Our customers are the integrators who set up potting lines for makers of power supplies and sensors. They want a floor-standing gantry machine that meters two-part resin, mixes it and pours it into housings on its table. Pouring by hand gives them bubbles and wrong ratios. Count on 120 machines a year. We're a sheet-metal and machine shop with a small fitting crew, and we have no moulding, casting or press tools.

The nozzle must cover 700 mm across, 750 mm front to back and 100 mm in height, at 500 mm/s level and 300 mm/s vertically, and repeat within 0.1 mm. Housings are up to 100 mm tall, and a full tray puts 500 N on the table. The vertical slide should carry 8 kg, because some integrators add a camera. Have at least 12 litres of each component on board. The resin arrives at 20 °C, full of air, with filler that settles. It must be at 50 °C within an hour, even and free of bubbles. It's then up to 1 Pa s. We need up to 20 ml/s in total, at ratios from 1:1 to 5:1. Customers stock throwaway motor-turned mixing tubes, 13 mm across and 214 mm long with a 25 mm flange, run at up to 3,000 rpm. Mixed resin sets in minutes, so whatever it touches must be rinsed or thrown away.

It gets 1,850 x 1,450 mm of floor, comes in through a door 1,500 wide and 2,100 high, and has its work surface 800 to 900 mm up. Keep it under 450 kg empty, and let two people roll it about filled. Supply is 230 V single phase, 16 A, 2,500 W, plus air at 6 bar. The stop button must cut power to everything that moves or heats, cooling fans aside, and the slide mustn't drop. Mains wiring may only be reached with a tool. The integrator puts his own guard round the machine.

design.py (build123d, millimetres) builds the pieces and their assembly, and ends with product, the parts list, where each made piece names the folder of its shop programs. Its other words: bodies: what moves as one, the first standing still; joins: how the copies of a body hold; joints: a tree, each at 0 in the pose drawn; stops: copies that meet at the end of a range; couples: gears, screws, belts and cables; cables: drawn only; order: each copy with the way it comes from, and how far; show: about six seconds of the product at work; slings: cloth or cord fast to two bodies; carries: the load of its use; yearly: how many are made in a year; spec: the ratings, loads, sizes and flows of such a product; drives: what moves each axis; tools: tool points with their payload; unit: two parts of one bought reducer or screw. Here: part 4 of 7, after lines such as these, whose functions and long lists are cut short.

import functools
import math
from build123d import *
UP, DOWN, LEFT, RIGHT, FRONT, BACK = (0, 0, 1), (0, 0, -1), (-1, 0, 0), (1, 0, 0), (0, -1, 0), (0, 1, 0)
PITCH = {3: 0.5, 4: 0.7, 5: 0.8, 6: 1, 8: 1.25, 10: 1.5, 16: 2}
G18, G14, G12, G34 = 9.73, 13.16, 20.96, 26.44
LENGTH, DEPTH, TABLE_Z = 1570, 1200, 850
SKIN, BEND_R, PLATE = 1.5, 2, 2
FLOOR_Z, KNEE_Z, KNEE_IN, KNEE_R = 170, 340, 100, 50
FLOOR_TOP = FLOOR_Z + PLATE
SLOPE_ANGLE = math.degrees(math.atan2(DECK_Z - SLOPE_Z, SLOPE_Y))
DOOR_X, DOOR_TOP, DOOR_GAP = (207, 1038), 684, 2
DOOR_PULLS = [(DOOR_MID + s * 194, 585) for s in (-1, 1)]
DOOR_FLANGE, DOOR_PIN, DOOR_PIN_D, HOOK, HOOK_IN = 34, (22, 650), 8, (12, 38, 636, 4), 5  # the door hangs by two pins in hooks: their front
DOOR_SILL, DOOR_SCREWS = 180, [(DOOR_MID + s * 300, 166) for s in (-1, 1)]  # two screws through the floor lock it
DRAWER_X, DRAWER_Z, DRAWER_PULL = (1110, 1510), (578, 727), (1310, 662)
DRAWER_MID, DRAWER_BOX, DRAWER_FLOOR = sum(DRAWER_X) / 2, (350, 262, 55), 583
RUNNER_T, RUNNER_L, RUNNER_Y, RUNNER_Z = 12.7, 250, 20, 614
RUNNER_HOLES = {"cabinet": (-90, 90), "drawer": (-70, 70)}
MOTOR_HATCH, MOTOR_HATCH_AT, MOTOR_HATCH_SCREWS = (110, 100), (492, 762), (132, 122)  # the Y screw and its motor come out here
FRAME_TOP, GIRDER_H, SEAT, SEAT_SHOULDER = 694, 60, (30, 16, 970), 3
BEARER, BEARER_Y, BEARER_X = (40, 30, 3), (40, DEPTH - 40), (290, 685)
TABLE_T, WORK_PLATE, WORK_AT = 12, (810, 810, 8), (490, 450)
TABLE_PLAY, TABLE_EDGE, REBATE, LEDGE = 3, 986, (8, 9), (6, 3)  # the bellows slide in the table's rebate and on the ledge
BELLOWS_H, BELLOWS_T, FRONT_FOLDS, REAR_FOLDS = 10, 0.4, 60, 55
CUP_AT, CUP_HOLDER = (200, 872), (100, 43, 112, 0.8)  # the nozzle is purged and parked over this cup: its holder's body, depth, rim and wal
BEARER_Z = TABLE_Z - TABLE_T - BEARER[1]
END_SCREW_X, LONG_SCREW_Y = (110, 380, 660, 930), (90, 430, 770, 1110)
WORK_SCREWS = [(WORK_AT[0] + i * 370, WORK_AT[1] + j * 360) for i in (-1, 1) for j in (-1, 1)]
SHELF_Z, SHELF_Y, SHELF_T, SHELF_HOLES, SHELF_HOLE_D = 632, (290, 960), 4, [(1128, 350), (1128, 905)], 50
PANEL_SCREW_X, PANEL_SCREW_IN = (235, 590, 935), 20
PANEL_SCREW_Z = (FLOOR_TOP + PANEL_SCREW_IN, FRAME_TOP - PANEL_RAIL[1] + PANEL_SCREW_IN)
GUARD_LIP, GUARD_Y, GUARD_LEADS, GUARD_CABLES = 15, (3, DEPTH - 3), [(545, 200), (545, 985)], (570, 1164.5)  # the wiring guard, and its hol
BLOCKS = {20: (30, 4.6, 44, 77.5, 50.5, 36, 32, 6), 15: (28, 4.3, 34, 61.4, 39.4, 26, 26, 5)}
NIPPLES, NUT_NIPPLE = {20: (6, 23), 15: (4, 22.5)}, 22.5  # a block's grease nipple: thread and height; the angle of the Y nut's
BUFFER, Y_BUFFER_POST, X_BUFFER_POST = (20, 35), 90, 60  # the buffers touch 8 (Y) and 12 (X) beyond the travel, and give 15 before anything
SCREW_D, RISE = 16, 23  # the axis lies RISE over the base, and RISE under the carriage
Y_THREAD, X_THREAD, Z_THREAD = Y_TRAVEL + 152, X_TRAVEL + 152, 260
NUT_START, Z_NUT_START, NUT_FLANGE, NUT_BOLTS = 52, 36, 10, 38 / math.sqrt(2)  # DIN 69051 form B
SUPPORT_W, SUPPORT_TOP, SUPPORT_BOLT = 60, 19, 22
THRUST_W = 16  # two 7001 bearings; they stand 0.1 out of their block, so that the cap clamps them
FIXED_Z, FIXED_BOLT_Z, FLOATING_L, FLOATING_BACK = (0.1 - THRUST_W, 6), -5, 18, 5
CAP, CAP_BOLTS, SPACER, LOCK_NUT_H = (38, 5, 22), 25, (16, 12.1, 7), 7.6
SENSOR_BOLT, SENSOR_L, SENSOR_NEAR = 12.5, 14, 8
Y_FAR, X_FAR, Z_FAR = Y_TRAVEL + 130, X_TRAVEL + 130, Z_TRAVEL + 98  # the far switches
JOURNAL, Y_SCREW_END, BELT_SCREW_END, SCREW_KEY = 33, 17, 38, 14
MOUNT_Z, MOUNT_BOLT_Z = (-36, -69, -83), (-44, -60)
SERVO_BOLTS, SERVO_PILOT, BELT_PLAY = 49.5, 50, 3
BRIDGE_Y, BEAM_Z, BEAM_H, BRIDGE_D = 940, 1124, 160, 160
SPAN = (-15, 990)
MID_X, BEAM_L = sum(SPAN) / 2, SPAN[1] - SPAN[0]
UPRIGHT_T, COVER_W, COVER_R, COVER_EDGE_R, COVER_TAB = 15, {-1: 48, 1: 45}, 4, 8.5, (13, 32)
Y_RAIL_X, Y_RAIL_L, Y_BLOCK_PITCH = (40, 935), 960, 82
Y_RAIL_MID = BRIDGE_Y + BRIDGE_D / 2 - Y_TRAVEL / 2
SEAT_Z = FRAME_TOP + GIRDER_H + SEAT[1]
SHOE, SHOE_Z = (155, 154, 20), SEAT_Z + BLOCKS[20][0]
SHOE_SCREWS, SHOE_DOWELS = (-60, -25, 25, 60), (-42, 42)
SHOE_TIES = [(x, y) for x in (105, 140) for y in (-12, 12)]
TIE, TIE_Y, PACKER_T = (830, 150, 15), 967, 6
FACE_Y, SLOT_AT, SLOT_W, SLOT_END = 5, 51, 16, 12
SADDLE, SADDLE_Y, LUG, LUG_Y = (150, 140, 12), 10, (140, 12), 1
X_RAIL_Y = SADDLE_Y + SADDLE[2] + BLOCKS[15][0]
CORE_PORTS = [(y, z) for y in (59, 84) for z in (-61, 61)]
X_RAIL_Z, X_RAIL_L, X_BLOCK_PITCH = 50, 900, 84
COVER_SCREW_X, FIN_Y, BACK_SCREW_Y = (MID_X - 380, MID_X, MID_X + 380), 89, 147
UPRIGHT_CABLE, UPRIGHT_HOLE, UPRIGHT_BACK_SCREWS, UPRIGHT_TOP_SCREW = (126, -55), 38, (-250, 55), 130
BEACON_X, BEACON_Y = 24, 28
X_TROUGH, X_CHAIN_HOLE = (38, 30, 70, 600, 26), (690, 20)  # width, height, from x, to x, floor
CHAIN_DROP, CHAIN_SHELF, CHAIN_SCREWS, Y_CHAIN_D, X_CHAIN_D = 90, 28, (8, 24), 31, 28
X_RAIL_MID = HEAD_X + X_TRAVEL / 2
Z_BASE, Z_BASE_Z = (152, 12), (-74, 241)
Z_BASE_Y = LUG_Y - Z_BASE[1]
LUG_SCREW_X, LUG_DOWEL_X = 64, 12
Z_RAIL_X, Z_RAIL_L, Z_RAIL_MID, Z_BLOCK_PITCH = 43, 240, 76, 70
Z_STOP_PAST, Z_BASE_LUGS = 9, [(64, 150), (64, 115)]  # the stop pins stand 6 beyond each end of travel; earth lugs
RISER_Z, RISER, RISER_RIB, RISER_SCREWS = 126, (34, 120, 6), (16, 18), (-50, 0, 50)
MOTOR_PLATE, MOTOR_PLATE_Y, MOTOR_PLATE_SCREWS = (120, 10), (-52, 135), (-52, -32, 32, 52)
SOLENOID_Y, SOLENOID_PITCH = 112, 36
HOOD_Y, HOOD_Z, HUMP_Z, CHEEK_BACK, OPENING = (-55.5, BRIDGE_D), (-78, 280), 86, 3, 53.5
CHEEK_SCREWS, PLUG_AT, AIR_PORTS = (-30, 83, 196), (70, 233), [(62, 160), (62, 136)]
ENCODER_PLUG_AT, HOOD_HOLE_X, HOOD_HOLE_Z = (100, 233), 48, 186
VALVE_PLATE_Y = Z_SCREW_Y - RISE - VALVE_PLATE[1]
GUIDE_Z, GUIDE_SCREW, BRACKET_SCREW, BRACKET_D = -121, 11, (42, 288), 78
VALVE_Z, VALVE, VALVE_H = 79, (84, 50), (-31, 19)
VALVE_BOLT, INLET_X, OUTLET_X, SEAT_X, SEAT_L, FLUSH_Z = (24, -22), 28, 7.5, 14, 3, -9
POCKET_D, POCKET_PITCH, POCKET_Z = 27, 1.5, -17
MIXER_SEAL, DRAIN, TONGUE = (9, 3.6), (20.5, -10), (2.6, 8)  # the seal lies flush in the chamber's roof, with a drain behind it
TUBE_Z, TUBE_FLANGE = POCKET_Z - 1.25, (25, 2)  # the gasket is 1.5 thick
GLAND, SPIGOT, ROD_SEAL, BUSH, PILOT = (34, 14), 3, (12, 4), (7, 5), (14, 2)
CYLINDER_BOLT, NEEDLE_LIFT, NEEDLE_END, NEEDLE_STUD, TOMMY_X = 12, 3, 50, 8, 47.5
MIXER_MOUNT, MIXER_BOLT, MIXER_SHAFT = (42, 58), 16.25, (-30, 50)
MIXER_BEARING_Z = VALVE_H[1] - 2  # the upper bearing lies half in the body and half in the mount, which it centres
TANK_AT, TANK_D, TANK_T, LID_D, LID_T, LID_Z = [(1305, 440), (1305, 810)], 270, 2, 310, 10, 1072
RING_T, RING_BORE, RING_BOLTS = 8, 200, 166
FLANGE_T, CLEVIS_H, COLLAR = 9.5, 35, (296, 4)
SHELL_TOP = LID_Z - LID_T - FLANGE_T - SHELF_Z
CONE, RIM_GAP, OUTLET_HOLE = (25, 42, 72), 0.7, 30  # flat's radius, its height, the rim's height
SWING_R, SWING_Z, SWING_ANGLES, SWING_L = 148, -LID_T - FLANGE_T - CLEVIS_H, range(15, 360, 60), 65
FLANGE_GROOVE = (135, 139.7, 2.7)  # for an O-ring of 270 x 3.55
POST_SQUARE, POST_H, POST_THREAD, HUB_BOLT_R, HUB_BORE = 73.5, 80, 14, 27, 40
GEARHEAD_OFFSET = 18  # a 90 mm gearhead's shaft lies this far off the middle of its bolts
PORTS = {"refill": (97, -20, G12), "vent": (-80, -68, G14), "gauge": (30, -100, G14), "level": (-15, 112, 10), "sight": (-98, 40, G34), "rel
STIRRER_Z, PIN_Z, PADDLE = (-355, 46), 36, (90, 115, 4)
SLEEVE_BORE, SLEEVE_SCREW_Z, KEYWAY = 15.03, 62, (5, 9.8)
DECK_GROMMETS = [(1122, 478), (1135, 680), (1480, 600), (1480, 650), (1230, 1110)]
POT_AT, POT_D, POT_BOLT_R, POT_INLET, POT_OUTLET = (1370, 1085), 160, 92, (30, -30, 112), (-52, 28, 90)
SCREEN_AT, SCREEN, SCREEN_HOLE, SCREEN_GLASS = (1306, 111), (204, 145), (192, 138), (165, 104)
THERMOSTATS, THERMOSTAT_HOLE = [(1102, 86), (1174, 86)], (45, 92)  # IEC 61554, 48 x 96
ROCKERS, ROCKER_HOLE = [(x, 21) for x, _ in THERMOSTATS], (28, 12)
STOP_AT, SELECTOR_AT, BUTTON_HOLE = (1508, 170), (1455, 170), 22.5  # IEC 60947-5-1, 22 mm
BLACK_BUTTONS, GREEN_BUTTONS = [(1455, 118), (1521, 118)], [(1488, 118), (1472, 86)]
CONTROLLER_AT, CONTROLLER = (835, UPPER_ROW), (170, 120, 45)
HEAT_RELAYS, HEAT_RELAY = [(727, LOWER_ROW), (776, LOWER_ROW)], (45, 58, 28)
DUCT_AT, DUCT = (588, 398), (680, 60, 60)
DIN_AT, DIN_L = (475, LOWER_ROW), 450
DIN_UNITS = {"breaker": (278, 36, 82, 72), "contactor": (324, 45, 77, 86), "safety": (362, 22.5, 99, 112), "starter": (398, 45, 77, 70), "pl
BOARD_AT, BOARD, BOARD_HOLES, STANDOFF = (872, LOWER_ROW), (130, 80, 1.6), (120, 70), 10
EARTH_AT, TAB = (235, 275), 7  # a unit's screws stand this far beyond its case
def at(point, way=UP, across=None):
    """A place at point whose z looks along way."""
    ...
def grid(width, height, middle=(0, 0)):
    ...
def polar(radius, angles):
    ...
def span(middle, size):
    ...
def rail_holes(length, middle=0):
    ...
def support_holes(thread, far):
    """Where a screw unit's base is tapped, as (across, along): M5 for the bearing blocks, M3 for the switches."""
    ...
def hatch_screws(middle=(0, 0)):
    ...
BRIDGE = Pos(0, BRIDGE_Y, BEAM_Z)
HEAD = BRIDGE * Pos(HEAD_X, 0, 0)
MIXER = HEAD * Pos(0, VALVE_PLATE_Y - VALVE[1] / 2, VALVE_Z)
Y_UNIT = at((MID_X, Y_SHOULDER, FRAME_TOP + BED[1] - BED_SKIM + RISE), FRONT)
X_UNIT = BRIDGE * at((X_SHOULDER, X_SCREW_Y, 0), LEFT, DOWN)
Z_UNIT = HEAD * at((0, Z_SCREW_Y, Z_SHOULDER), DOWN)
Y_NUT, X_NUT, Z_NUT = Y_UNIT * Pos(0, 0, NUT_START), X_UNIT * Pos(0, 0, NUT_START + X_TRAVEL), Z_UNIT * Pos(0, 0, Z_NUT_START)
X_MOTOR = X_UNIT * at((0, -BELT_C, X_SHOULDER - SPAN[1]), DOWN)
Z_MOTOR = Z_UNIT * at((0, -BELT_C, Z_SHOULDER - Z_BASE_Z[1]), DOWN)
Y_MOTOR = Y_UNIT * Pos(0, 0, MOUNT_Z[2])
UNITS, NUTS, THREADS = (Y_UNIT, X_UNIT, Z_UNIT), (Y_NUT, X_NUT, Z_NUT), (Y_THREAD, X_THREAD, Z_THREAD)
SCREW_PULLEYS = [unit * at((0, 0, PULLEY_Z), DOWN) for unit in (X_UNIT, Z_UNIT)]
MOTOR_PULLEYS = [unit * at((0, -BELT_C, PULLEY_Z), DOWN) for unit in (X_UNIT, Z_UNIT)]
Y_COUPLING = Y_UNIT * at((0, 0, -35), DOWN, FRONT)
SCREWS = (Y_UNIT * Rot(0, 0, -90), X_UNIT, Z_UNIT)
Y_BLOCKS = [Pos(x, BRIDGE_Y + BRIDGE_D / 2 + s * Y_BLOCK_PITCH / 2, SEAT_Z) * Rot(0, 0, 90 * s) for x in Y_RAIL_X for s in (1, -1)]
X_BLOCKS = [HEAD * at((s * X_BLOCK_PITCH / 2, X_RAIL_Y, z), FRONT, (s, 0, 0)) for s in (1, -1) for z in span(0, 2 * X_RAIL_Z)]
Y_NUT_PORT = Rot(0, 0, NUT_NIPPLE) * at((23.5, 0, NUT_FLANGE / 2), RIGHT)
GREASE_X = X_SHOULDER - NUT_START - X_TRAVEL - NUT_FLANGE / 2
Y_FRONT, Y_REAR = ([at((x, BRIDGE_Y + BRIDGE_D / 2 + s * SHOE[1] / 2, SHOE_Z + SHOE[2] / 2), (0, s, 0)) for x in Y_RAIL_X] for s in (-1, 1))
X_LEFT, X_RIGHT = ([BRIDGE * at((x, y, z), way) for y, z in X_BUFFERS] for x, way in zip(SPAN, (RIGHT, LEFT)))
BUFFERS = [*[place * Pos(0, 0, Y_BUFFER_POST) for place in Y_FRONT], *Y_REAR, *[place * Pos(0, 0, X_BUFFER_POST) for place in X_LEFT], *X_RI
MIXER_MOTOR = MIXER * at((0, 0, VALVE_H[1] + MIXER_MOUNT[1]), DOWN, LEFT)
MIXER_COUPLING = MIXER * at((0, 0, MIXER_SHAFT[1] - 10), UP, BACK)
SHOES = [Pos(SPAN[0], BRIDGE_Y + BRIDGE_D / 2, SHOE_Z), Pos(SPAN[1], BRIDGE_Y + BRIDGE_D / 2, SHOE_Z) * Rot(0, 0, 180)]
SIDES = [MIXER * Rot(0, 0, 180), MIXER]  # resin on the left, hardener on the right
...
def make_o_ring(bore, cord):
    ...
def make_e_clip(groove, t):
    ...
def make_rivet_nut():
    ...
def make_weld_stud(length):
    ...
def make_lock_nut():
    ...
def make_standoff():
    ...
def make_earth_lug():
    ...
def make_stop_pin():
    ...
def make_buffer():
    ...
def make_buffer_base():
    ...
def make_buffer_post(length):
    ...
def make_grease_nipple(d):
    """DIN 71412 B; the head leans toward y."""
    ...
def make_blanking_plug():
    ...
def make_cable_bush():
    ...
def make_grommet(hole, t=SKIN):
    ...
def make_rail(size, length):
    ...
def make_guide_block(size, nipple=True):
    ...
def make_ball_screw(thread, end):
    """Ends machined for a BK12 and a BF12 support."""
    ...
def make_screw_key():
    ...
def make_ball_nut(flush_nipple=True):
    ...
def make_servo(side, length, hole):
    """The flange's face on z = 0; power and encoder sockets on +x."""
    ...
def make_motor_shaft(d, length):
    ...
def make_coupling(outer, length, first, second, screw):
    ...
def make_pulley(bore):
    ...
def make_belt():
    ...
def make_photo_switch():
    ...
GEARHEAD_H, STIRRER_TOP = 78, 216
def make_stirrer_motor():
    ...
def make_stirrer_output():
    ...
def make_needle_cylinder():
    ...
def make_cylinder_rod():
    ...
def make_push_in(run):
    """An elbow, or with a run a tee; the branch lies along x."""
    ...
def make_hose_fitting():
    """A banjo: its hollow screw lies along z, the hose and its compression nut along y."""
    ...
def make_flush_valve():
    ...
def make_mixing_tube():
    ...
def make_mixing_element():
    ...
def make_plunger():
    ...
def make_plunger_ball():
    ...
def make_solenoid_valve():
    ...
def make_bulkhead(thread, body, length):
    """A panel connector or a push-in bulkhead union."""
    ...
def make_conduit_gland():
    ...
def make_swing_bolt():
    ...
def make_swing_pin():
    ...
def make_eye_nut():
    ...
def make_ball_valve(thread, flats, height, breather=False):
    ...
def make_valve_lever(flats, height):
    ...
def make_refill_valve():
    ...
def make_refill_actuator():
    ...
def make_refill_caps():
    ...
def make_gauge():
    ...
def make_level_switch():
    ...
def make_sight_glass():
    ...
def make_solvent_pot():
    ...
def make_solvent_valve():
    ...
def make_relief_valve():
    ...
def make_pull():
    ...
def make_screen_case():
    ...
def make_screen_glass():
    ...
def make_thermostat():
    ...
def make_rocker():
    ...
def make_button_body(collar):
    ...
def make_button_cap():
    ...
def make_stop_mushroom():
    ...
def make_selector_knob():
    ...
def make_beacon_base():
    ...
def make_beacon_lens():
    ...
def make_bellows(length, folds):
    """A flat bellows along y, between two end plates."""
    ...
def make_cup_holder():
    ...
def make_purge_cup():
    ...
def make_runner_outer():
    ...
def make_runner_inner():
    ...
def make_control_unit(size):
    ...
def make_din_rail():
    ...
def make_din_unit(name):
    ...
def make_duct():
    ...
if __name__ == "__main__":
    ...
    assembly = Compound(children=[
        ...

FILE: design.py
        PANEL * Pos(*CONTROLLER_AT) * make_control_unit(CONTROLLER),  # Motion controller-1
        *[PANEL * Pos(x, z) * make_control_unit(HEAT_RELAY) for x, z in HEAT_RELAYS],  # Heater relay
        *[PANEL * Pos(x, z, 3) * make_screw("ISO7380", 4, 8) for x, z in UNIT_SCREWS],  # Button screw M4x8
        PANEL * Pos(*DIN_AT) * make_din_rail(),  # DIN rail-1
        PANEL * Pos(*DUCT_AT) * make_duct(),  # Wiring duct-1
        *[PANEL * Pos(x, z, h) * make_screw("ISO7380", 4, 6) for points, h in ((DIN_SCREWS, 1), (DUCT_SCREWS, 2)) for x, z in points],  # Button screw M4x6
        PANEL * Pos(DIN_UNITS["fuses"][0], DIN_AT[1]) * make_din_unit("fuses"),  # Fuse row-1
        PANEL * Pos(DIN_UNITS["terminals"][0], DIN_AT[1]) * make_din_unit("terminals"),  # Terminal row-1
        PANEL * Pos(DIN_UNITS["plc"][0], DIN_AT[1]) * make_din_unit("plc"),  # PLC-1
        PANEL * Pos(DIN_UNITS["starter"][0], DIN_AT[1]) * make_din_unit("starter"),  # Motor starter-1
        PANEL * Pos(DIN_UNITS["safety"][0], DIN_AT[1]) * make_din_unit("safety"),  # Safety relay-1
        PANEL * Pos(DIN_UNITS["contactor"][0], DIN_AT[1]) * make_din_unit("contactor"),  # Contactor-1
        PANEL * Pos(DIN_UNITS["breaker"][0], DIN_AT[1]) * make_din_unit("breaker"),  # Breaker-1
        PANEL * Pos(*EARTH_AT) * make_ring(4.3, 8, 0.8),  # Earth lock washer-3
        PANEL * Pos(*EARTH_AT, 0.8) * make_earth_lug(),  # Earth lug-3
        PANEL * Pos(*EARTH_AT, 1.6) * make_screw("ISO7380", 4, 8),  # Button screw M4x8-23
        *[PANEL * Pos(x, z) * make_standoff() for x, z in grid(*BOARD_HOLES, BOARD_AT)],  # Standoff
        PANEL * Pos(*BOARD_AT, STANDOFF) * make_interface_board(),  # Interface board-1
        *[PANEL * Pos(x, z, STANDOFF + BOARD[2]) * make_screw("ISO4762", 3, 6) for x, z in grid(*BOARD_HOLES, BOARD_AT)],  # Cap screw M3x6
        *[PANEL * Pos(x, z) * make_screw("ISO4762", 6, 20) for x in PANEL_SCREW_X for z in PANEL_SCREW_Z],  # Cap screw M6x20
        SCREWS[0] * make_ball_screw(Y_THREAD, Y_SCREW_END),  # Y ball screw-1
        Y_NUT * make_ball_nut(False),  # Y ball nut-1
        SCREWS[1] * make_ball_screw(X_THREAD, BELT_SCREW_END),  # X ball screw-1
        X_NUT * make_ball_nut(),  # X ball nut-1
        SCREWS[2] * make_ball_screw(Z_THREAD, BELT_SCREW_END),  # Z ball screw-1
        Z_NUT * make_ball_nut(),  # Z ball nut-1
        *[place * Pos(0, 0, NUT_FLANGE) * make_nut_housing() for place in NUTS],  # Nut housing
        *[place * at((x, y, 0), DOWN) * make_screw("ISO4762", 5, 20) for place in NUTS for x, y in grid(NUT_BOLTS, NUT_BOLTS)],  # Cap screw M5x20
        *[place * make_fixed_block() for place in UNITS],  # Fixed block
        *[place * Pos(0, 0, -8) * make_outer_ring(12, 28, 8) for place in UNITS],  # Thrust bearing outer ring
        *[place * Pos(0, 0, -8) * make_inner_ring(12, 28, 8) for place in UNITS],  # Thrust bearing inner ring
        *[place * Pos(0, 0, -16) * make_outer_ring(12, 28, 8) for place in UNITS],  # Thrust bearing outer ring
        *[place * Pos(0, 0, -16) * make_inner_ring(12, 28, 8) for place in UNITS],  # Thrust bearing inner ring
        *[place * Pos(0, 0, -THRUST_W) * make_bearing_cap() for place in UNITS],  # Bearing cap
        *[place * at((x, y, -THRUST_W - CAP[1]), DOWN) * make_screw("ISO4762", 4, 12) for place in UNITS for x, y in grid(CAP_BOLTS, CAP_BOLTS)],  # Cap screw M4x12
        *[place * Pos(0, 0, -THRUST_W - SPACER[2]) * make_bearing_spacer() for place in UNITS],  # Bearing spacer
        *[place * Pos(0, 0, -THRUST_W - SPACER[2] - LOCK_NUT_H) * make_lock_nut() for place in UNITS],  # Lock nut
        *[place * Pos(0, 0, -end) * make_screw_key() for place, end in zip(SCREWS, (Y_SCREW_END, BELT_SCREW_END, BELT_SCREW_END))],  # Key
        *[place * Pos(0, 0, thread) * make_inner_ring(10, 26, 8) for place, thread in zip(UNITS, THREADS)],  # End bearing inner ring
        *[place * Pos(0, 0, thread) * make_outer_ring(10, 26, 8) for place, thread in zip(UNITS, THREADS)],  # End bearing outer ring
        *[place * Pos(0, 0, thread + 8) * make_e_clip(8, 1) for place, thread in zip(UNITS, THREADS)],  # E clip
        *[place * Pos(0, 0, thread - FLOATING_BACK) * make_floating_block() for place, thread in zip(UNITS, THREADS)],  # Floating block
        *[Pos(x, Y_RAIL_MID, SEAT_Z) * Rot(0, 0, 90) * make_rail(20, Y_RAIL_L) for x in Y_RAIL_X],  # Y rail
        *[Pos(x, y, SEAT_Z + 9) * make_screw("ISO4762", 5, 20) for x in Y_RAIL_X for y in rail_holes(Y_RAIL_L, Y_RAIL_MID)],  # Cap screw M5x20
        *[place * make_guide_block(20) for place in Y_BLOCKS],  # Y block
        *[place * at((BLOCKS[20][3] / 2, 0, NIPPLES[20][1]), RIGHT, way) * make_grease_nipple(6) for place, way in zip(Y_BLOCKS, (DOWN, UP, UP, DOWN))],  # Grease nipple M6
        Y_NUT * Y_NUT_PORT * make_grease_nipple(6),  # Grease nipple M6-5
        *[Y_UNIT * Pos(0, 0, z) * make_photo_switch() for z in (SENSOR_NEAR, Y_FAR)],  # Photo switch
        *[Y_UNIT * at((u, 12 - RISE, z), BACK) * make_screw("ISO4762", 3, 16) for u, z in support_holes(Y_THREAD, Y_FAR)[1]],  # Cap screw M3x16
        Y_COUPLING * make_coupling(30, 35, 10, 14, 5),  # Coupling-3
        Y_COUPLING * at((-13, 0, 6), LEFT) * make_screw("ISO4026", 5, 8),  # Set screw M5x8-5
        Y_UNIT * make_y_motor_mount(),  # Y motor mount-1
        Y_MOTOR * make_servo(60, 102, 5.5),  # Y servo-1
        Y_MOTOR * Rot(0, 0, -90) * make_motor_shaft(14, 30),  # Y servo shaft-1
        *[Y_MOTOR * at((x, y, -8), DOWN) * make_screw("ISO4762", 5, 16) for x, y in grid(SERVO_BOLTS, SERVO_BOLTS)],  # Cap screw M5x16
        Y_COUPLING * at((-15, 0, 29), LEFT) * make_screw("ISO4026", 5, 8),  # Set screw M5x8-6
        *[Y_UNIT * at((u, SUPPORT_TOP - 6, z), BACK) * make_screw("ISO4762", 5, 45) for u, z in support_holes(Y_THREAD, Y_FAR)[0]],  # Cap screw M5x45
        *[Y_UNIT * at((u, 7 - RISE, z), BACK) * make_screw("ISO4762", 5, 12) for u in span(0, 2 * SUPPORT_BOLT) for z in MOUNT_BOLT_Z],  # Cap screw M5x12
        Y_NUT * Pos(0, 0, NUT_FLANGE) * make_nut_packer(),  # Nut packer-1
        Pos(MID_X, TIE_Y, SHOE_Z) * make_cross_member(),  # Cross member-1
        *[Pos(MID_X + x, TIE_Y + y, SHOE_Z) * make_screw("ISO4762", 5, 30) for x, y in tie_nut_holes()],  # Cap screw M5x30
        SHOES[0] * make_bridge_foot(),  # Bridge foot-1
        SHOES[1] * make_bridge_foot(),  # Bridge foot-2
        *[SHOES[1] * at((10, y, SHOE[2] / 2), LEFT) * make_pin(5, 20) for y in SHOE_DOWELS],  # Dowel
        BRIDGE * Pos(SPAN[1], 0, 0) * make_upright(),  # Upright-1
        BRIDGE * at((SPAN[1], *UPRIGHT_CABLE), LEFT) * make_cable_bush(),  # Cable bush-1
        *[SHOES[1] * at((-UPRIGHT_T, y, SHOE[2] / 2), LEFT) * make_screw("ISO4762", 6, 30) for y in SHOE_SCREWS],  # Cap screw M6x30
        CHAIN_ENDS[0] * make_chain_bracket(),  # Chain bracket-1
        *[CHAIN_ENDS[0] * at((0, PLATE, -z), BACK) * make_screw("ISO7380", 4, 10) for z in CHAIN_SCREWS],  # Button screw M4x10
        *[place * Pos(x, y, SHOE[2] - 5.2) * make_screw("ISO4762", 5, 20) for place in SHOES for x, y in shoe_block_holes()],  # Cap screw M5x20
        *[place * Pos(x, y, SHOE[2] - 7) * make_screw("ISO4762", 6, 25) for place in SHOES for x, y in SHOE_TIES],  # Cap screw M6x25
        *[Pos(x, DEPTH / 2, BEARER_Z + BEARER[1] / 2) * Rot(0, 0, 90) * make_table_bearer() for x in BEARER_X],  # Table bearer
        *[Pos(x, y, TABLE_Z - TABLE_T) * make_rivet_nut() for x in BEARER_X for y in LONG_SCREW_Y],  # Rivet nut
        Pos(0, 0, TABLE_Z) * make_table(),  # Table-1
        *[Pos(x, y, TABLE_Z) * make_screw("ISO10642", 6, 30) for x in BEARER_X for y in LONG_SCREW_Y],  # Countersunk screw M6x30
        *[Pos(x, y, TABLE_Z) * make_screw("ISO10642", 6, 30) for x in END_SCREW_X for y in BEARER_Y],  # Countersunk screw M6x30
        Pos(*CUP_AT, TABLE_Z) * make_cup_holder(),  # Cup holder-1
        Pos(*CUP_AT, TABLE_Z - CUP_HOLDER[1] + CUP_HOLDER[3]) * make_purge_cup(),  # Purge cup-1
        Pos(*WORK_AT, TABLE_Z) * make_work_plate(),  # Work plate-1
        *[Pos(x, y, TABLE_Z + WORK_PLATE[2]) * make_screw("ISO10642", 6, 20) for x, y in WORK_SCREWS],  # Countersunk screw M6x20
        BRIDGE * make_beam(),  # Beam-1
        *[place * make_ring(4.3, 8, 0.8) for place in BEAM_EARTHS],  # Earth lock washer
        *[place * Pos(0, 0, 0.8) * make_earth_lug() for place in BEAM_EARTHS],  # Earth lug
        *[place * Pos(0, 0, 1.6) * make_screw("ISO7380", 4, 8) for place in BEAM_EARTHS],  # Button screw M4x8
        *[BRIDGE * at((X_RAIL_MID, X_RAIL_Y, z), FRONT) * make_rail(15, X_RAIL_L) for z in span(0, 2 * X_RAIL_Z)],  # X rail
        *[BRIDGE * at((x, X_RAIL_Y - 9.7, z), FRONT) * make_screw("ISO4762", 4, 20) for z in span(0, 2 * X_RAIL_Z) for x in rail_holes(X_RAIL_L, X_RAIL_MID)],  # Cap screw M4x20
        *[place * make_guide_block(15) for place in X_BLOCKS],  # X block
        *[place * at((BLOCKS[15][3] / 2, 0, NIPPLES[15][1]), RIGHT) * make_grease_nipple(4) for place in X_BLOCKS],  # Grease nipple M4
        *[X_UNIT * Pos(0, 0, z) * make_photo_switch() for z in (SENSOR_NEAR, X_FAR)],  # Photo switch
        *[X_UNIT * at((u, 12 - RISE, z), BACK) * make_screw("ISO4762", 3, 16) for u, z in support_holes(X_THREAD, X_FAR)[1]],  # Cap screw M3x16
        *[X_UNIT * at((u, SUPPORT_TOP - 6, z), BACK) * make_screw("ISO4762", 5, 45) for u, z in support_holes(X_THREAD, X_FAR)[0]],  # Cap screw M5x45
        HEAD * make_saddle(),  # Saddle-1
        *[HEAD * at((x, SADDLE_Y + 4.4, z), FRONT) * make_screw("ISO4762", 4, 12) for x, z in saddle_block_holes()],  # Cap screw M4x12
        *[HEAD * at((x, SADDLE_Y + 5.5, z), FRONT) * make_screw("ISO4762", 5, 16) for x, z in saddle_nut_holes()],  # Cap screw M5x16
        *[HEAD * at((x, LUG_Y + 10, z), FRONT) * make_pin(5, 20) for x, z in LUG_DOWELS],  # Dowel
        *[SHOES[0] * at((10, y, SHOE[2] / 2), LEFT) * make_pin(5, 20) for y in SHOE_DOWELS],  # Dowel
        BRIDGE * Pos(SPAN[0] - UPRIGHT_T, 0, 0) * make_upright(),  # Upright-2
        *[place * make_buffer_post(Y_BUFFER_POST) for place in Y_FRONT],  # Y buffer post
        *[place * make_buffer_post(X_BUFFER_POST) for place in X_LEFT],  # X buffer post
        *[place * make_buffer_base() for place in BUFFERS],  # Buffer base
        *[place * make_buffer() for place in BUFFERS],  # Buffer
        *[SHOES[0] * at((-UPRIGHT_T, y, SHOE[2] / 2), LEFT) * make_screw("ISO4762", 6, 30) for y in SHOE_SCREWS],  # Cap screw M6x30

        *[BRIDGE * at((x, y, z), way) * make_screw("ISO4762", 6, 30) for x, way in ((SPAN[0] - UPRIGHT_T, LEFT), (SPAN[1] + UPRIGHT_T, RIGHT)) for y, z in CORE_PORTS],  # Cap screw M6x30
        X_MOTOR * make_servo(60, 82, 5.5),  # X servo-1
        X_MOTOR * make_motor_shaft(14, 30),  # X servo shaft-1
        *[X_MOTOR * at((-SERVO_BOLTS / 2, y, -8), DOWN) * make_screw("ISO4762", 5, 30) for y in span(0, SERVO_BOLTS)],  # Cap screw M5x30
        *[X_MOTOR * at((SERVO_BOLTS / 2, y, -8), DOWN) * make_screw("ISO4762", 5, 30) for y in span(0, SERVO_BOLTS)],  # Cap screw M5x30
        *[X_MOTOR * Pos(x, y, UPRIGHT_T) * make_ring(5.3, 10, 1) for x, y in grid(SERVO_BOLTS, SERVO_BOLTS)],  # Washer M5
        *[X_MOTOR * Pos(x, y, UPRIGHT_T + 1) * make_nut(5, 8, 4.7) for x, y in grid(SERVO_BOLTS, SERVO_BOLTS)],  # Nut M5
        SCREW_PULLEYS[0] * make_pulley(10),  # Screw pulley-1
        SCREW_PULLEYS[0] * at((-11, 0, 3.5), LEFT) * make_screw("ISO4026", 4, 6),  # Set screw M4x6-1
        MOTOR_PULLEYS[0] * make_pulley(14),  # Motor pulley-1
        MOTOR_PULLEYS[0] * at((-13, 0, 3.5), LEFT) * make_screw("ISO4026", 4, 6),  # Set screw M4x6-2
        SCREW_PULLEYS[0] * make_belt(),  # Belt-1
        BRIDGE * make_beam_cover(),  # Beam cover-1
        BRIDGE * make_beam_back(),  # Beam back-1
        BRIDGE * Pos(X_TROUGH[2], BRIDGE_D, X_TROUGH[4]) * make_x_trough(),  # X trough-1
        *[BRIDGE * at((x, BACK_SCREW_Y, s * (BEAM_H / 2 - 2 * SKIN)), (0, 0, -s)) * make_clinch_nut(4) for s in (-1, 1) for x in COVER_SCREW_X],  # Clinch nut M4
        BRIDGE * at((X_CHAIN_HOLE[0], BRIDGE_D, X_CHAIN_HOLE[1]), BACK) * make_grommet(36),  # Grommet-1
        BRIDGE * at((GREASE_X, BRIDGE_D, 0), BACK) * make_blanking_plug(),  # Blanking plug-1
        BACK_EARTH * make_weld_stud(12),  # Earth stud-2
        BACK_EARTH * Pos(0, 0, 1) * make_ring(4.3, 8, 0.8),  # Earth lock washer-7
        BACK_EARTH * Pos(0, 0, 1.8) * make_earth_lug(),  # Earth lug-7
        BACK_EARTH * Pos(0, 0, 2.6) * make_nut(4, 7, 3.2),  # Nut M4-5
        *[BRIDGE * at((x, y, s * BEAM_H / 2), (0, 0, s)) * make_screw("ISO7380", 4, 8) for s in (-1, 1) for x in COVER_SCREW_X for y in (FIN_Y, BACK_SCREW_Y)],  # Button screw M4x8
        BRIDGE * Pos(SPAN[0], 0, 0) * make_left_cover(),  # Left cover-1
        BRIDGE * Pos(SPAN[1], 0, 0) * make_right_cover(),  # Right cover-1
        BRIDGE * Pos(SPAN[1] + BEACON_X, BEACON_Y, BEAM_H / 2) * make_beacon_base(),  # Beacon base-1
        BRIDGE * Pos(SPAN[1] + BEACON_X, BEACON_Y, BEAM_H / 2) * make_beacon_lens(),  # Beacon lens-1
        BRIDGE * at((SPAN[1] + BEACON_X, BEACON_Y, BEAM_H / 2 - SKIN), DOWN) * make_nut(12, 15, 3),  # Panel nut M12-1
        *[BRIDGE * at((x, BRIDGE_D, z), BACK) * make_screw("ISO7380", 4, 8) for x in span(MID_X, BEAM_L + UPRIGHT_T) for z in UPRIGHT_BACK_SCREWS],  # Button screw M4x8
        *[BRIDGE * Pos(x, UPRIGHT_TOP_SCREW, BEAM_H / 2) * make_screw("ISO7380", 4, 8) for x in span(MID_X, BEAM_L + UPRIGHT_T)],  # Button screw M4x8
        Pos(0, SKIN, TABLE_Z - REBATE[1]) * make_bellows(BRIDGE_Y - SKIN, FRONT_FOLDS),  # Front bellows-1
        Pos(0, BRIDGE_Y + BRIDGE_D, TABLE_Z - REBATE[1]) * make_bellows(DEPTH - SKIN - BRIDGE_Y - BRIDGE_D, REAR_FOLDS),  # Rear bellows-1
        HEAD * make_z_base(),  # Z base-1
        *[HEAD * at((x, Z_BASE_Y + 5.5, z), FRONT) * make_screw("ISO4762", 5, 16) for x, z in grid(2 * LUG_SCREW_X, 2 * SLOT_AT)],  # Cap screw M5x16
        *[place * make_ring(4.3, 8, 0.8) for place in HEAD_EARTHS],  # Earth lock washer
        *[place * Pos(0, 0, 0.8) * make_earth_lug() for place in HEAD_EARTHS],  # Earth lug
        *[place * Pos(0, 0, 1.6) * make_screw("ISO7380", 4, 8) for place in HEAD_EARTHS],  # Button screw M4x8
        *[HEAD * at((x, Z_BASE_Y, Z_RAIL_MID), FRONT, UP) * make_rail(15, Z_RAIL_L) for x in span(0, 2 * Z_RAIL_X)],  # Z rail
        *[HEAD * at((x, Z_BASE_Y - 9.7, z), FRONT) * make_screw("ISO4762", 4, 20) for x in span(0, 2 * Z_RAIL_X) for z in rail_holes(Z_RAIL_L, Z_RAIL_MID)],  # Cap screw M4x20
        *[HEAD * at((x, Z_BASE_Y, z), FRONT, UP) * make_guide_block(15, False) for x, z in grid(2 * Z_RAIL_X, Z_BLOCK_PITCH, (0, RISER_Z))],  # Z block
        *[HEAD * at((Z_RAIL_X, Z_BASE_Y, z), FRONT) * make_stop_pin() for z in span(Z_RAIL_MID, Z_RAIL_L + 2 * Z_STOP_PAST)],  # Stop pin
        *[HEAD * at((Z_RAIL_X, Z_BASE_Y, z), FRONT) * make_ring(11, 16, 18) for z in span(Z_RAIL_MID, Z_RAIL_L + 2 * Z_STOP_PAST)],  # Stop jacket
        *[Z_UNIT * Pos(0, 0, z) * make_photo_switch() for z in (SENSOR_NEAR, Z_FAR)],  # Photo switch
        *[Z_UNIT * at((u, 12 - RISE, z), BACK) * make_screw("ISO4762", 3, 16) for u, z in support_holes(Z_THREAD, Z_FAR)[1]],  # Cap screw M3x16
        *[Z_UNIT * at((u, SUPPORT_TOP - 6, z), BACK) * make_screw("ISO4762", 5, 45) for u, z in support_holes(Z_THREAD, Z_FAR)[0]],  # Cap screw M5x45
        *[place * make_riser() for place in RISERS],  # Riser
        *[place * Pos(x, y, RISER[2]) * make_screw("ISO4762", 4, 10) for place in RISERS for x, y in riser_block_holes()],  # Cap screw M4x10
        HEAD * Pos(0, 0, Z_BASE_Z[1]) * make_z_motor_plate(),  # Z motor plate-1
        Z_MOTOR * make_servo(60, 115, 5.5),  # Z servo-1
        Z_MOTOR * make_motor_shaft(14, 30),  # Z servo shaft-1
        *[Z_MOTOR * at((x, y, -8), DOWN) * make_screw("ISO4762", 5, 25) for x, y in grid(SERVO_BOLTS, SERVO_BOLTS)],  # Cap screw M5x25
        *[Z_MOTOR * Pos(x, y, MOTOR_PLATE[1]) * make_ring(5.3, 10, 1) for x, y in grid(SERVO_BOLTS, SERVO_BOLTS)],  # Washer M5
        *[Z_MOTOR * Pos(x, y, MOTOR_PLATE[1] + 1) * make_nut(5, 8, 4.7) for x, y in grid(SERVO_BOLTS, SERVO_BOLTS)],  # Nut M5
        HEAD * Pos(0, SOLENOID_Y, Z_BASE_Z[1]) * make_solenoid_valve(),  # Solenoid valve-1
        *[HEAD * Pos(x, SOLENOID_Y, Z_BASE_Z[1] + MOTOR_PLATE[1]) * make_screw("ISO4762", 4, 16) for x in span(0, SOLENOID_PITCH)],  # Cap screw M4x16
        *[HEAD * Pos(x, Z_BASE_Y + Z_BASE[1] / 2, Z_BASE_Z[1] + MOTOR_PLATE[1]) * make_screw("ISO4762", 5, 20) for x in MOTOR_PLATE_SCREWS],  # Cap screw M5x20
        SCREW_PULLEYS[1] * make_pulley(10),  # Screw pulley-2
        SCREW_PULLEYS[1] * at((-11, 0, 3.5), LEFT) * make_screw("ISO4026", 4, 6),  # Set screw M4x6-3
        MOTOR_PULLEYS[1] * make_pulley(14),  # Motor pulley-2
        MOTOR_PULLEYS[1] * at((-13, 0, 3.5), LEFT) * make_screw("ISO4026", 4, 6),  # Set screw M4x6-4
        SCREW_PULLEYS[1] * make_belt(),  # Belt-2
        HEAD * make_hood(),  # Hood-1
        HEAD * make_left_cheek(),  # Left cheek-1
        HEAD * make_right_cheek(),  # Right cheek-1
        *[CHAIN_ENDS[1] * at((0, -SKIN, -z), FRONT) * make_clinch_nut(4) for z in CHAIN_SCREWS],  # Clinch nut M4
        *[CHEEK_COVER * at((x, y, -SKIN), DOWN) * make_clinch_nut(4) for x, y in WINDOW_SCREWS],  # Clinch nut M4
        HOOD_EARTH * make_weld_stud(12),  # Earth stud-3
        HOOD_EARTH * Pos(0, 0, 1) * make_ring(4.3, 8, 0.8),  # Earth lock washer-10
        HOOD_EARTH * Pos(0, 0, 1.8) * make_earth_lug(),  # Earth lug-10
        HOOD_EARTH * Pos(0, 0, 2.6) * make_nut(4, 7, 3.2),  # Nut M4-6
        CHAIN_ENDS[1] * make_chain_bracket(),  # Chain bracket-2
        *[CHAIN_ENDS[1] * at((0, PLATE, -z), BACK) * make_screw("ISO7380", 4, 8) for z in CHAIN_SCREWS],  # Button screw M4x8
        HEAD * at((HOOD_HOLE_X, HOOD_Y[1], HOOD_HOLE_Z), BACK) * make_grommet(36),  # Grommet-2
        Pos(*GUARD_CABLES, FRAME_TOP + SKIN) * make_grommet(36),  # Grommet-3
        CHEEK * at((0, *PLUG_AT), LEFT) * make_bulkhead(16, 18, 42),  # Mixer plug-1
        CHEEK * at((SKIN, *PLUG_AT), RIGHT) * make_nut(16, 19, 3),  # Panel nut M16-1
        CHEEK * at((0, *ENCODER_PLUG_AT), LEFT) * make_bulkhead(16, 18, 42),  # Encoder plug-1
        CHEEK * at((SKIN, *ENCODER_PLUG_AT), RIGHT) * make_nut(16, 19, 3),  # Panel nut M16-2
        *[CHEEK * at((0, y, z), LEFT) * make_bulkhead(12, 14, 18) for y, z in AIR_PORTS],  # Air union
        *[CHEEK * at((SKIN, y, z), RIGHT) * make_nut(12, 15, 3) for y, z in AIR_PORTS],  # Panel nut M12
        *[HEAD * at((s * (Z_BASE[0] / 2 + SKIN), Z_BASE_Y + Z_BASE[1] / 2, z), (s, 0, 0)) * make_screw("ISO7380", 4, 8) for s in (-1, 1) for z in CHEEK_SCREWS],  # Button screw M4x8
        CHEEK_COVER * make_cheek_cover(),  # Cheek cover-1
        *[CHEEK_COVER * Pos(x, y, SKIN) * make_screw("ISO7380", 4, 8) for x, y in WINDOW_SCREWS],  # Button screw M4x8
        HEAD * Pos(0, VALVE_PLATE_Y, 0) * make_valve_plate(),  # Valve plate-1
        *[HEAD * at((x, VALVE_PLATE_Y + 5.2, z), FRONT) * make_screw("ISO4762", 5, 16) for x, z in plate_screws()],  # Cap screw M5x16
        CONDUIT_ENDS[1] * Rot(180, 0, 0) * make_conduit_bracket(),  # Conduit bracket-1
        *[HEAD * at((x, VALVE_PLATE_Y - PLATE, BRACKET_SCREW[1]), FRONT) * make_screw("ISO4762", 5, 10) for x in span(0, 2 * BRACKET_SCREW[0])],  # Cap screw M5x10
        CONDUIT_ENDS[1] * make_conduit_gland(),  # Conduit gland-1
        CONDUIT_ENDS[1] * at((0, 0, -PLATE), DOWN) * make_nut(50, 58, 7),  # Gland nut-1
        MIXER * make_valve_body(),  # Valve body-1
        *[place * at((SEAT_X, 0, 0), LEFT) * make_needle_seat() for place in SIDES],  # Needle seat
        *[place * at((VALVE[0] / 2 - SPIGOT, 0, 0), LEFT) * make_ring(4.6, ROD_SEAL[0] + 0.5, ROD_SEAL[1]) for place in SIDES],  # Rod seal
        MIXER * Pos(0, 0, POCKET_Z) * make_ring(4.8, MIXER_SEAL[0] + 0.15, MIXER_SEAL[1]),  # Lip seal-1
        *[place * at((0, 0, 0), RIGHT) * make_needle() for place in SIDES],  # Needle
        *[place * at((VALVE[0] / 2, 0, 0), RIGHT) * make_gland_plate() for place in SIDES],  # Gland plate
        *[place * at((VALVE[0] / 2 - SPIGOT, 0, 0), RIGHT) * make_ring(5.04, BUSH[0] + 0.03, BUSH[1]) for place in SIDES],  # Needle bush
        *[place * make_needle_cylinder() for place in CYLINDERS],  # Needle cylinder
        *[place * make_cylinder_rod() for place in CYLINDERS],  # Cylinder rod
        *[place * Pos(k * CYLINDER_BOLT, k * CYLINDER_BOLT, 30) * make_screw("ISO4762", 4, 50) for place in CYLINDERS for k in (-1, 1)],  # Cap screw M4x50
        *[place * make_push_in(True) for place in TEES],  # Air tee
        *[place * make_push_in(False) for place in ELBOWS],  # Air elbow
        *[place * make_hose_fitting() for place in INLETS],  # Hose fitting
        MIXER * make_mixer_shaft(),  # Mixer shaft-1
        MIXER * Pos(0, 0, MIXER_BEARING_Z) * make_inner_ring(5, 16, 5),  # Mixer bearing inner ring-1
        MIXER * Pos(0, 0, MIXER_BEARING_Z) * make_outer_ring(5, 16, 5),  # Mixer bearing outer ring-1
        MIXER * Pos(0, 0, MIXER_BEARING_Z - 5) * make_inner_ring(5, 16, 5),  # Mixer bearing inner ring-2
        MIXER * Pos(0, 0, MIXER_BEARING_Z - 5) * make_outer_ring(5, 16, 5),  # Mixer bearing outer ring-2
        MIXER * Pos(0, 0, MIXER_BEARING_Z + 5) * make_ring(5.2, 8, 18),  # Mixer spacer-1
        MIXER * Pos(0, 0, VALVE_H[1]) * make_mixer_mount(),  # Mixer mount-1
        MIXER_COUPLING * make_coupling(20, 26, 5, 8, 3),  # Mixer coupling-1
        MIXER_MOTOR * make_servo(40, 94, 4.5),  # Mixer servo-1
        MIXER_MOTOR * Rot(0, 0, 90) * make_motor_shaft(8, 25),  # Mixer servo shaft-1
        *[MIXER * Pos(k * MIXER_BOLT, k * MIXER_BOLT, VALVE_H[1] + MIXER_MOUNT[1] + 5) * make_screw("ISO4762", 4, 70) for k in (-1, 1)],  # Cap screw M4x70
        *[MIXER_COUPLING * at((-r - 6, 0, z), LEFT) * make_screw("ISO4026", 3, 6) for r, z in ((2.5, 6), (3.5, 20))],  # Set screw M3x6
        MIXER * Pos(0, 0, POCKET_Z - 1.5) * make_ring(19, TUBE_FLANGE[0], 1.5),  # Tube gasket-1
        MIXER * Pos(0, 0, TUBE_Z) * make_mixing_tube(),  # Mixing tube-1
        MIXER * Pos(0, 0, TUBE_Z) * make_mixing_element(),  # Mixing element-1
        MIXER * Pos(0, 0, TUBE_Z - TUBE_FLANGE[1]) * make_mixer_nut(),  # Mixer nut-1
        MIXER * at((0, -VALVE[1] / 2, FLUSH_Z), FRONT) * make_flush_valve(),  # Flush valve-1
        *[MIXER * at((x, 8.5 - VALVE[1] / 2, VALVE_BOLT[1]), FRONT) * make_screw("ISO4762", 5, 50) for x in span(0, 2 * VALVE_BOLT[0])],  # Cap screw M5x50
        MIXER * Pos(0, 0, GUIDE_Z - VALVE_Z) * make_tube_guide(),  # Tube guide-1
        *[place * make_plunger() for place in PLUNGERS],  # Plunger
        *[place * make_plunger_ball() for place in PLUNGERS],  # Plunger ball
        *[MIXER * at((x, -12, GUIDE_Z - VALVE_Z), FRONT) * make_screw("ISO4762", 4, 45) for x in span(0, 2 * GUIDE_SCREW)],  # Cap screw M4x45
        *[place * make_runner_outer() for place in RUNNER_PLACES],  # Runner
        *[place * at((1.2, y, 0), RIGHT) * make_screw("ISO7380", 4, 6) for place in RUNNER_PLACES for y in RUNNER_HOLES["cabinet"]],  # Button screw M4x6
        Pos(DRAWER_MID, SKIN + DRAWER_BOX[1] / 2, DRAWER_FLOOR) * make_drawer_box(),  # Drawer box-1
        *[place * at((RUNNER_T + PLATE, y, 0), RIGHT) * make_clinch_nut(4) for place in RUNNER_PLACES for y in RUNNER_HOLES["drawer"]],  # Clinch nut M4
        at((DRAWER_MID, 0, sum(DRAWER_Z) / 2), BACK) * make_drawer_front(),  # Drawer front-1
        at((DRAWER_PULL[0], 0, DRAWER_PULL[1]), FRONT) * make_pull(),  # Pull-1
        *[place * make_runner_inner() for place in RUNNER_PLACES],  # Runner slide
        *[place * at((RUNNER_T - 1.2, y, 0), LEFT) * make_screw("ISO7380", 4, 6) for place in RUNNER_PLACES for y in RUNNER_HOLES["drawer"]],  # Button screw M4x6
        make_console_top(),  # Console top-1
        CONSOLE_EARTH * make_weld_stud(12),  # Earth stud-4
        CONSOLE_EARTH * Pos(0, 0, 1) * make_ring(4.3, 8, 0.8),  # Earth lock washer-11
        CONSOLE_EARTH * Pos(0, 0, 1.8) * make_earth_lug(),  # Earth lug-11
        CONSOLE_EARTH * Pos(0, 0, 2.6) * make_nut(4, 7, 3.2),  # Nut M4-7
        make_tank_deck(),  # Tank deck-1
        *[DECK * at((x, y, -SKIN), DOWN) * make_clinch_nut(5) for x, y in POT_SCREWS],  # Clinch nut M5
        DECK_EARTH * make_weld_stud(12),  # Earth stud-5
        DECK_EARTH * Pos(0, 0, 1) * make_ring(4.3, 8, 0.8),  # Earth lock washer-12
        DECK_EARTH * Pos(0, 0, 1.8) * make_earth_lug(),  # Earth lug-12
        DECK_EARTH * Pos(0, 0, 2.6) * make_nut(4, 7, 3.2),  # Nut M4-8
        CONSOLE * Pos(*SCREEN_AT) * make_screen_case(),  # Screen case-1
        CONSOLE * Pos(*SCREEN_AT) * make_screen_glass(),  # Screen glass-1
        *[CONSOLE * Pos(x, s) * make_thermostat() for x, s in THERMOSTATS],  # Thermostat
        CONSOLE * Pos(*ROCKERS[0]) * make_rocker(),  # Red rocker-1
        CONSOLE * Pos(*ROCKERS[1]) * make_rocker(),  # Yellow rocker-1
        CONSOLE * Pos(*STOP_AT) * make_button_body(56),  # Stop body-1
        CONSOLE * Pos(*STOP_AT) * make_stop_mushroom(),  # Stop mushroom-1
        CONSOLE * Pos(*SELECTOR_AT) * make_button_body(29.5),  # Selector body-1
        CONSOLE * Pos(*SELECTOR_AT) * make_selector_knob(),  # Selector knob-1
        *[CONSOLE * Pos(x, s) * make_button_body(29.5) for x, s in BLACK_BUTTONS],  # Black button body
        *[CONSOLE * Pos(x, s) * make_button_cap() for x, s in BLACK_BUTTONS],  # Black button
        *[CONSOLE * Pos(x, s) * make_button_body(29.5) for x, s in GREEN_BUTTONS],  # Green button body
        *[CONSOLE * Pos(x, s) * make_button_cap() for x, s in GREEN_BUTTONS],  # Green button
        *[CONSOLE * at((x, s, -SKIN), DOWN) * make_nut(22, 26, 4) for x, s in (STOP_AT, SELECTOR_AT, *BLACK_BUTTONS, *GREEN_BUTTONS)],  # Panel nut M22
        CONDUIT_ENDS[0] * make_conduit_gland(),  # Conduit gland-2
        CONDUIT_ENDS[0] * at((0, 0, -SKIN), DOWN) * make_nut(50, 58, 7),  # Gland nut-2
        *[DECK * Pos(x, y) * make_grommet(24) for x, y in DECK_GROMMETS],  # Small grommet
        *[Pos(x, y, FRAME_TOP + SKIN) * make_grommet(24) for x, y in GUARD_LEADS],  # Small grommet
        *[DECK * Pos(x, y) * make_screw("ISO7380", 4, 8) for x, y in DECK_SCREWS],  # Button screw M4x8
        DECK * Pos(*POT_AT) * make_solvent_pot(),  # Solvent pot-1
        *[DECK * Pos(x, y, 3) * make_screw("ISO4762", 5, 10) for x, y in POT_SCREWS],  # Cap screw M5x10
        SOLVENT_VALVE * make_solvent_valve(),  # Solvent valve-1
        *[place * make_tank_bottom() for place in TANKS],  # Tank bottom
        *[place * Pos(0, 0, CONE[1] - TANK_T) * make_tank_outlet() for place in TANKS],  # Tank outlet
        *[place * make_weld_stud(12) for place in TANK_EARTHS],  # Earth stud
        *[place * make_tank_shell() for place in TANKS],  # Tank shell
        *[place * make_tank_foot_ring() for place in TANKS],  # Tank foot ring
        *[place * Pos(0, 0, SHELL_TOP) * make_tank_flange() for place in TANKS],  # Tank flange
        *[place * make_clevis() for place in SWINGS],  # Clevis
        *[place * make_swing_bolt() for place in SWINGS],  # Swing bolt
        *[place * at((0, -10, 0), BACK) * make_swing_pin() for place in SWINGS],  # Swing pin
        *[place * at((0, 10.3, 0), BACK, LEFT) * make_e_clip(6, 0.7) for place in SWINGS],  # Swing clip
        *[DECK * Pos(x, y) * make_ring(TANK_D - 1, *COLLAR) for x, y in TANK_AT],  # Tank collar
        *[place * Pos(0, 0, 90) * make_ring(TANK_D, TANK_D + 3, 210) for place in TANKS],  # Heater mat
        *[place * Pos(0, 0, 1) * make_ring(4.3, 8, 0.8) for place in TANK_EARTHS],  # Earth lock washer
        *[place * Pos(0, 0, 1.8) * make_earth_lug() for place in TANK_EARTHS],  # Earth lug
        *[place * Pos(0, 0, 2.6) * make_nut(4, 7, 3.2) for place in TANK_EARTHS],  # Nut M4
        *[place * at((0, 0, CONE[1] - TANK_T - 20), DOWN) * make_ball_valve(G34, 34, 56) for place in TANKS],  # Bottom valve
        *[place * at((0, 0, CONE[1] - TANK_T - 20), DOWN) * make_valve_lever(34, 56) for place in TANKS],  # Bottom valve lever
        *[place * at((x, y, -SHELF_T), DOWN) * make_screw("ISO4762", 8, 12) for place in TANKS for x, y in grid(RING_BOLTS, RING_BOLTS)],  # Cap screw M8x12
        *[place * make_stirrer_shaft() for place in LIDS],  # Stirrer shaft
        *[place * Rot(0, 0, a) * Pos(0, 0, STIRRER_Z[0] + 4) * make_paddle() for place in LIDS for a in (0, 180)],  # Paddle
        *[place * make_stirrer_hub() for place in LIDS],  # Stirrer hub
        *[place * Pos(0, 0, 0.5) * make_ring(14.6, 26.25, 7) for place in LIDS],  # Shaft seal
        *[place * Pos(0, 0, -5.35) * make_o_ring(35, 2.5) for place in LIDS],  # Hub O ring
        *[place * Pos(0, 0, 8) * make_outer_ring(15, 32, 9) for place in LIDS],  # Stirrer bearing outer ring
        *[place * Pos(0, 0, 8) * make_inner_ring(15, 32, 9) for place in LIDS],  # Stirrer bearing inner ring
        *[place * Pos(0, 0, 17) * make_outer_ring(15, 32, 9) for place in LIDS],  # Stirrer bearing outer ring
        *[place * Pos(0, 0, 17) * make_inner_ring(15, 32, 9) for place in LIDS],  # Stirrer bearing inner ring
        *[place * make_tank_lid() for place in LIDS],  # Tank lid
        *[place * at((x, y, -LID_T), DOWN) * make_ring(5.7, 9, 1) for place in LIDS for x, y in polar(HUB_BOLT_R, range(0, 360, 90))],  # Bonded seal M5
        *[place * at((x, y, -LID_T - 1), DOWN) * make_screw("ISO4762", 5, 16) for place in LIDS for x, y in polar(HUB_BOLT_R, range(0, 360, 90))],  # Stainless screw M5x16
        *[place * Pos(0, 0, -LID_T - FLANGE_GROOVE[2] / 2) * make_o_ring(270, 3.55) for place in LIDS],  # Lid O ring
        *[place * Pos(*PORTS["refill"][:2]) * make_refill_valve() for place in LIDS],  # Refill valve
        *[place * Pos(*PORTS["refill"][:2]) * make_refill_actuator() for place in LIDS],  # Refill actuator
        *[place * Pos(*PORTS["refill"][:2]) * make_refill_caps() for place in LIDS],  # Refill caps
        *[place * Pos(*PORTS["vent"][:2]) * make_ball_valve(G14, 20, 52, True) for place in LIDS],  # Vent valve
        *[place * Pos(*PORTS["vent"][:2]) * make_valve_lever(20, 52) for place in LIDS],  # Vent valve lever
        *[place * Pos(*PORTS["gauge"][:2]) * make_gauge() for place in LIDS],  # Gauge
        *[place * Pos(*PORTS["sight"][:2]) * make_sight_glass() for place in LIDS],  # Sight glass
        *[place * Pos(*PORTS["relief"][:2]) * make_relief_valve() for place in LIDS],  # Relief valve
        *[place * at((*PORTS["level"][:2], -LID_T), DOWN) * make_ring(10.7, 16, 1.5) for place in LIDS],  # Bonded seal M10
        *[place * Pos(*PORTS["level"][:2]) * make_level_switch() for place in LIDS],  # Level switch
        *[place * make_stirrer_sleeve() for place in LIDS],  # Stirrer sleeve
        *[place * at((0, -14, PIN_Z), BACK) * make_pin(5, 28) for place in LIDS],  # Spring pin
        *[place * Pos(x, y) * make_stirrer_post() for place in LIDS for x, y in POSTS],  # Stirrer post
        *[place * at((x, y, -LID_T), DOWN) * make_ring(6.7, 11, 1) for place in LIDS for x, y in POSTS],  # Bonded seal M6
        *[place * at((x, y, -LID_T - 1), DOWN) * make_screw("ISO4762", 6, 20) for place in LIDS for x, y in POSTS],  # Stainless screw M6x20
        *[place * Pos(-GEARHEAD_OFFSET, 0, POST_H) * make_stirrer_motor() for place in LIDS],  # Stirrer motor
        *[place * Pos(0, 0, POST_H) * make_stirrer_output() for place in LIDS],  # Stirrer output
        *[place * Pos(x, y, POST_H + GEARHEAD_H) * make_screw("ISO4762", 6, 90) for place in LIDS for x, y in POSTS],  # Cap screw M6x90
        *[place * at((-13.5, 0, SLEEVE_SCREW_Z), LEFT) * make_screw("ISO4026", 5, 6) for place in LIDS],  # Set screw M5x6
        *[place * Pos(0, 0, -SWING_Z) * make_eye_nut() for place in SWINGS],  # Eye nut
        *[place * make_service_cover() for place in HATCHES],  # Service cover
        *[place * Pos(x, y, SKIN) * make_screw("ISO7380", 4, 8) for place in HATCHES for x, y in hatch_screws()],  # Button screw M4x8
        MOTOR_COVER * make_motor_cover(),  # Motor cover-1
        *[MOTOR_COVER * Pos(x, y, SKIN) * make_screw("ISO7380", 4, 8) for x, y in grid(*MOTOR_HATCH_SCREWS)],  # Button screw M4x8
        *[place * at((x, y, -SKIN), DOWN) * make_clinch_nut(4) for place in GUARD_COVERS for x, y in GUARD_SCREWS],  # Clinch nut M4
        *[place * make_guard_cover() for place in GUARD_COVERS],  # Guard cover
        *[place * Pos(x, y, SKIN) * make_screw("ISO7380", 4, 8) for place in GUARD_COVERS for x, y in GUARD_SCREWS],  # Button screw M4x8
        make_door(),  # Door-1
        *[at((x, *DOOR_PIN), (s, 0, 0)) * make_pin(DOOR_PIN_D, 12) for x, s in zip(DOOR_X, (1, -1))],  # Door pin
        *[Pos(x, y, FLOOR_TOP + SKIN) * make_clinch_nut(6) for x, y in DOOR_SCREWS],  # Clinch nut M6
        DOOR_EARTH * make_weld_stud(12),  # Earth stud-8
        DOOR_EARTH * Pos(0, 0, 1) * make_ring(4.3, 8, 0.8),  # Earth lock washer-15
        DOOR_EARTH * Pos(0, 0, 1.8) * make_earth_lug(),  # Earth lug-15
        DOOR_EARTH * Pos(0, 0, 2.6) * make_nut(4, 7, 3.2),  # Nut M4-11
        *[at((x, 0, z), FRONT) * make_pull() for x, z in DOOR_PULLS],  # Pull
        *[at((x, y, FLOOR_Z), DOWN) * make_screw("ISO4762", 6, 12) for x, y in DOOR_SCREWS],  # Cap screw M6x12
    ])

S235, DC01, SS304, SS420, AL6061 = "mild steel S235", "steel DC01", "stainless steel 304", "stainless steel 420", "aluminium 6061-T6"
GREY, FRAME_GREY, ORANGE, BLACK, RUBBER = "#ccd6d5 paint", "#aab5b2 paint", "#ee6c22 paint", "#23282a plastic", "black rubber"
ANODISED, STAINLESS, STEEL, ZINC = "aluminium", "stainless steel", "ground steel", "zinc steel"
SLOPE_OUT = (0, -math.sin(math.radians(SLOPE_ANGLE)), math.cos(math.radians(SLOPE_ANGLE)))
SLOPE_IN = tuple(-v for v in SLOPE_OUT)


def made(folder, material, finish, **more):
    return {"folder": folder, "material": material, "finish": finish, **more}


def bought(name, finish, material, grams, threads=(), **more):
    return {"bought": name, "finish": finish, "material": material, "grams": grams, **({"threads": threads} if threads else {}), **more}


def male(d, start, end, pitch=None):
    return {"male": True, "d": d, "pitch": pitch or PITCH[d], "from": start, "to": end}
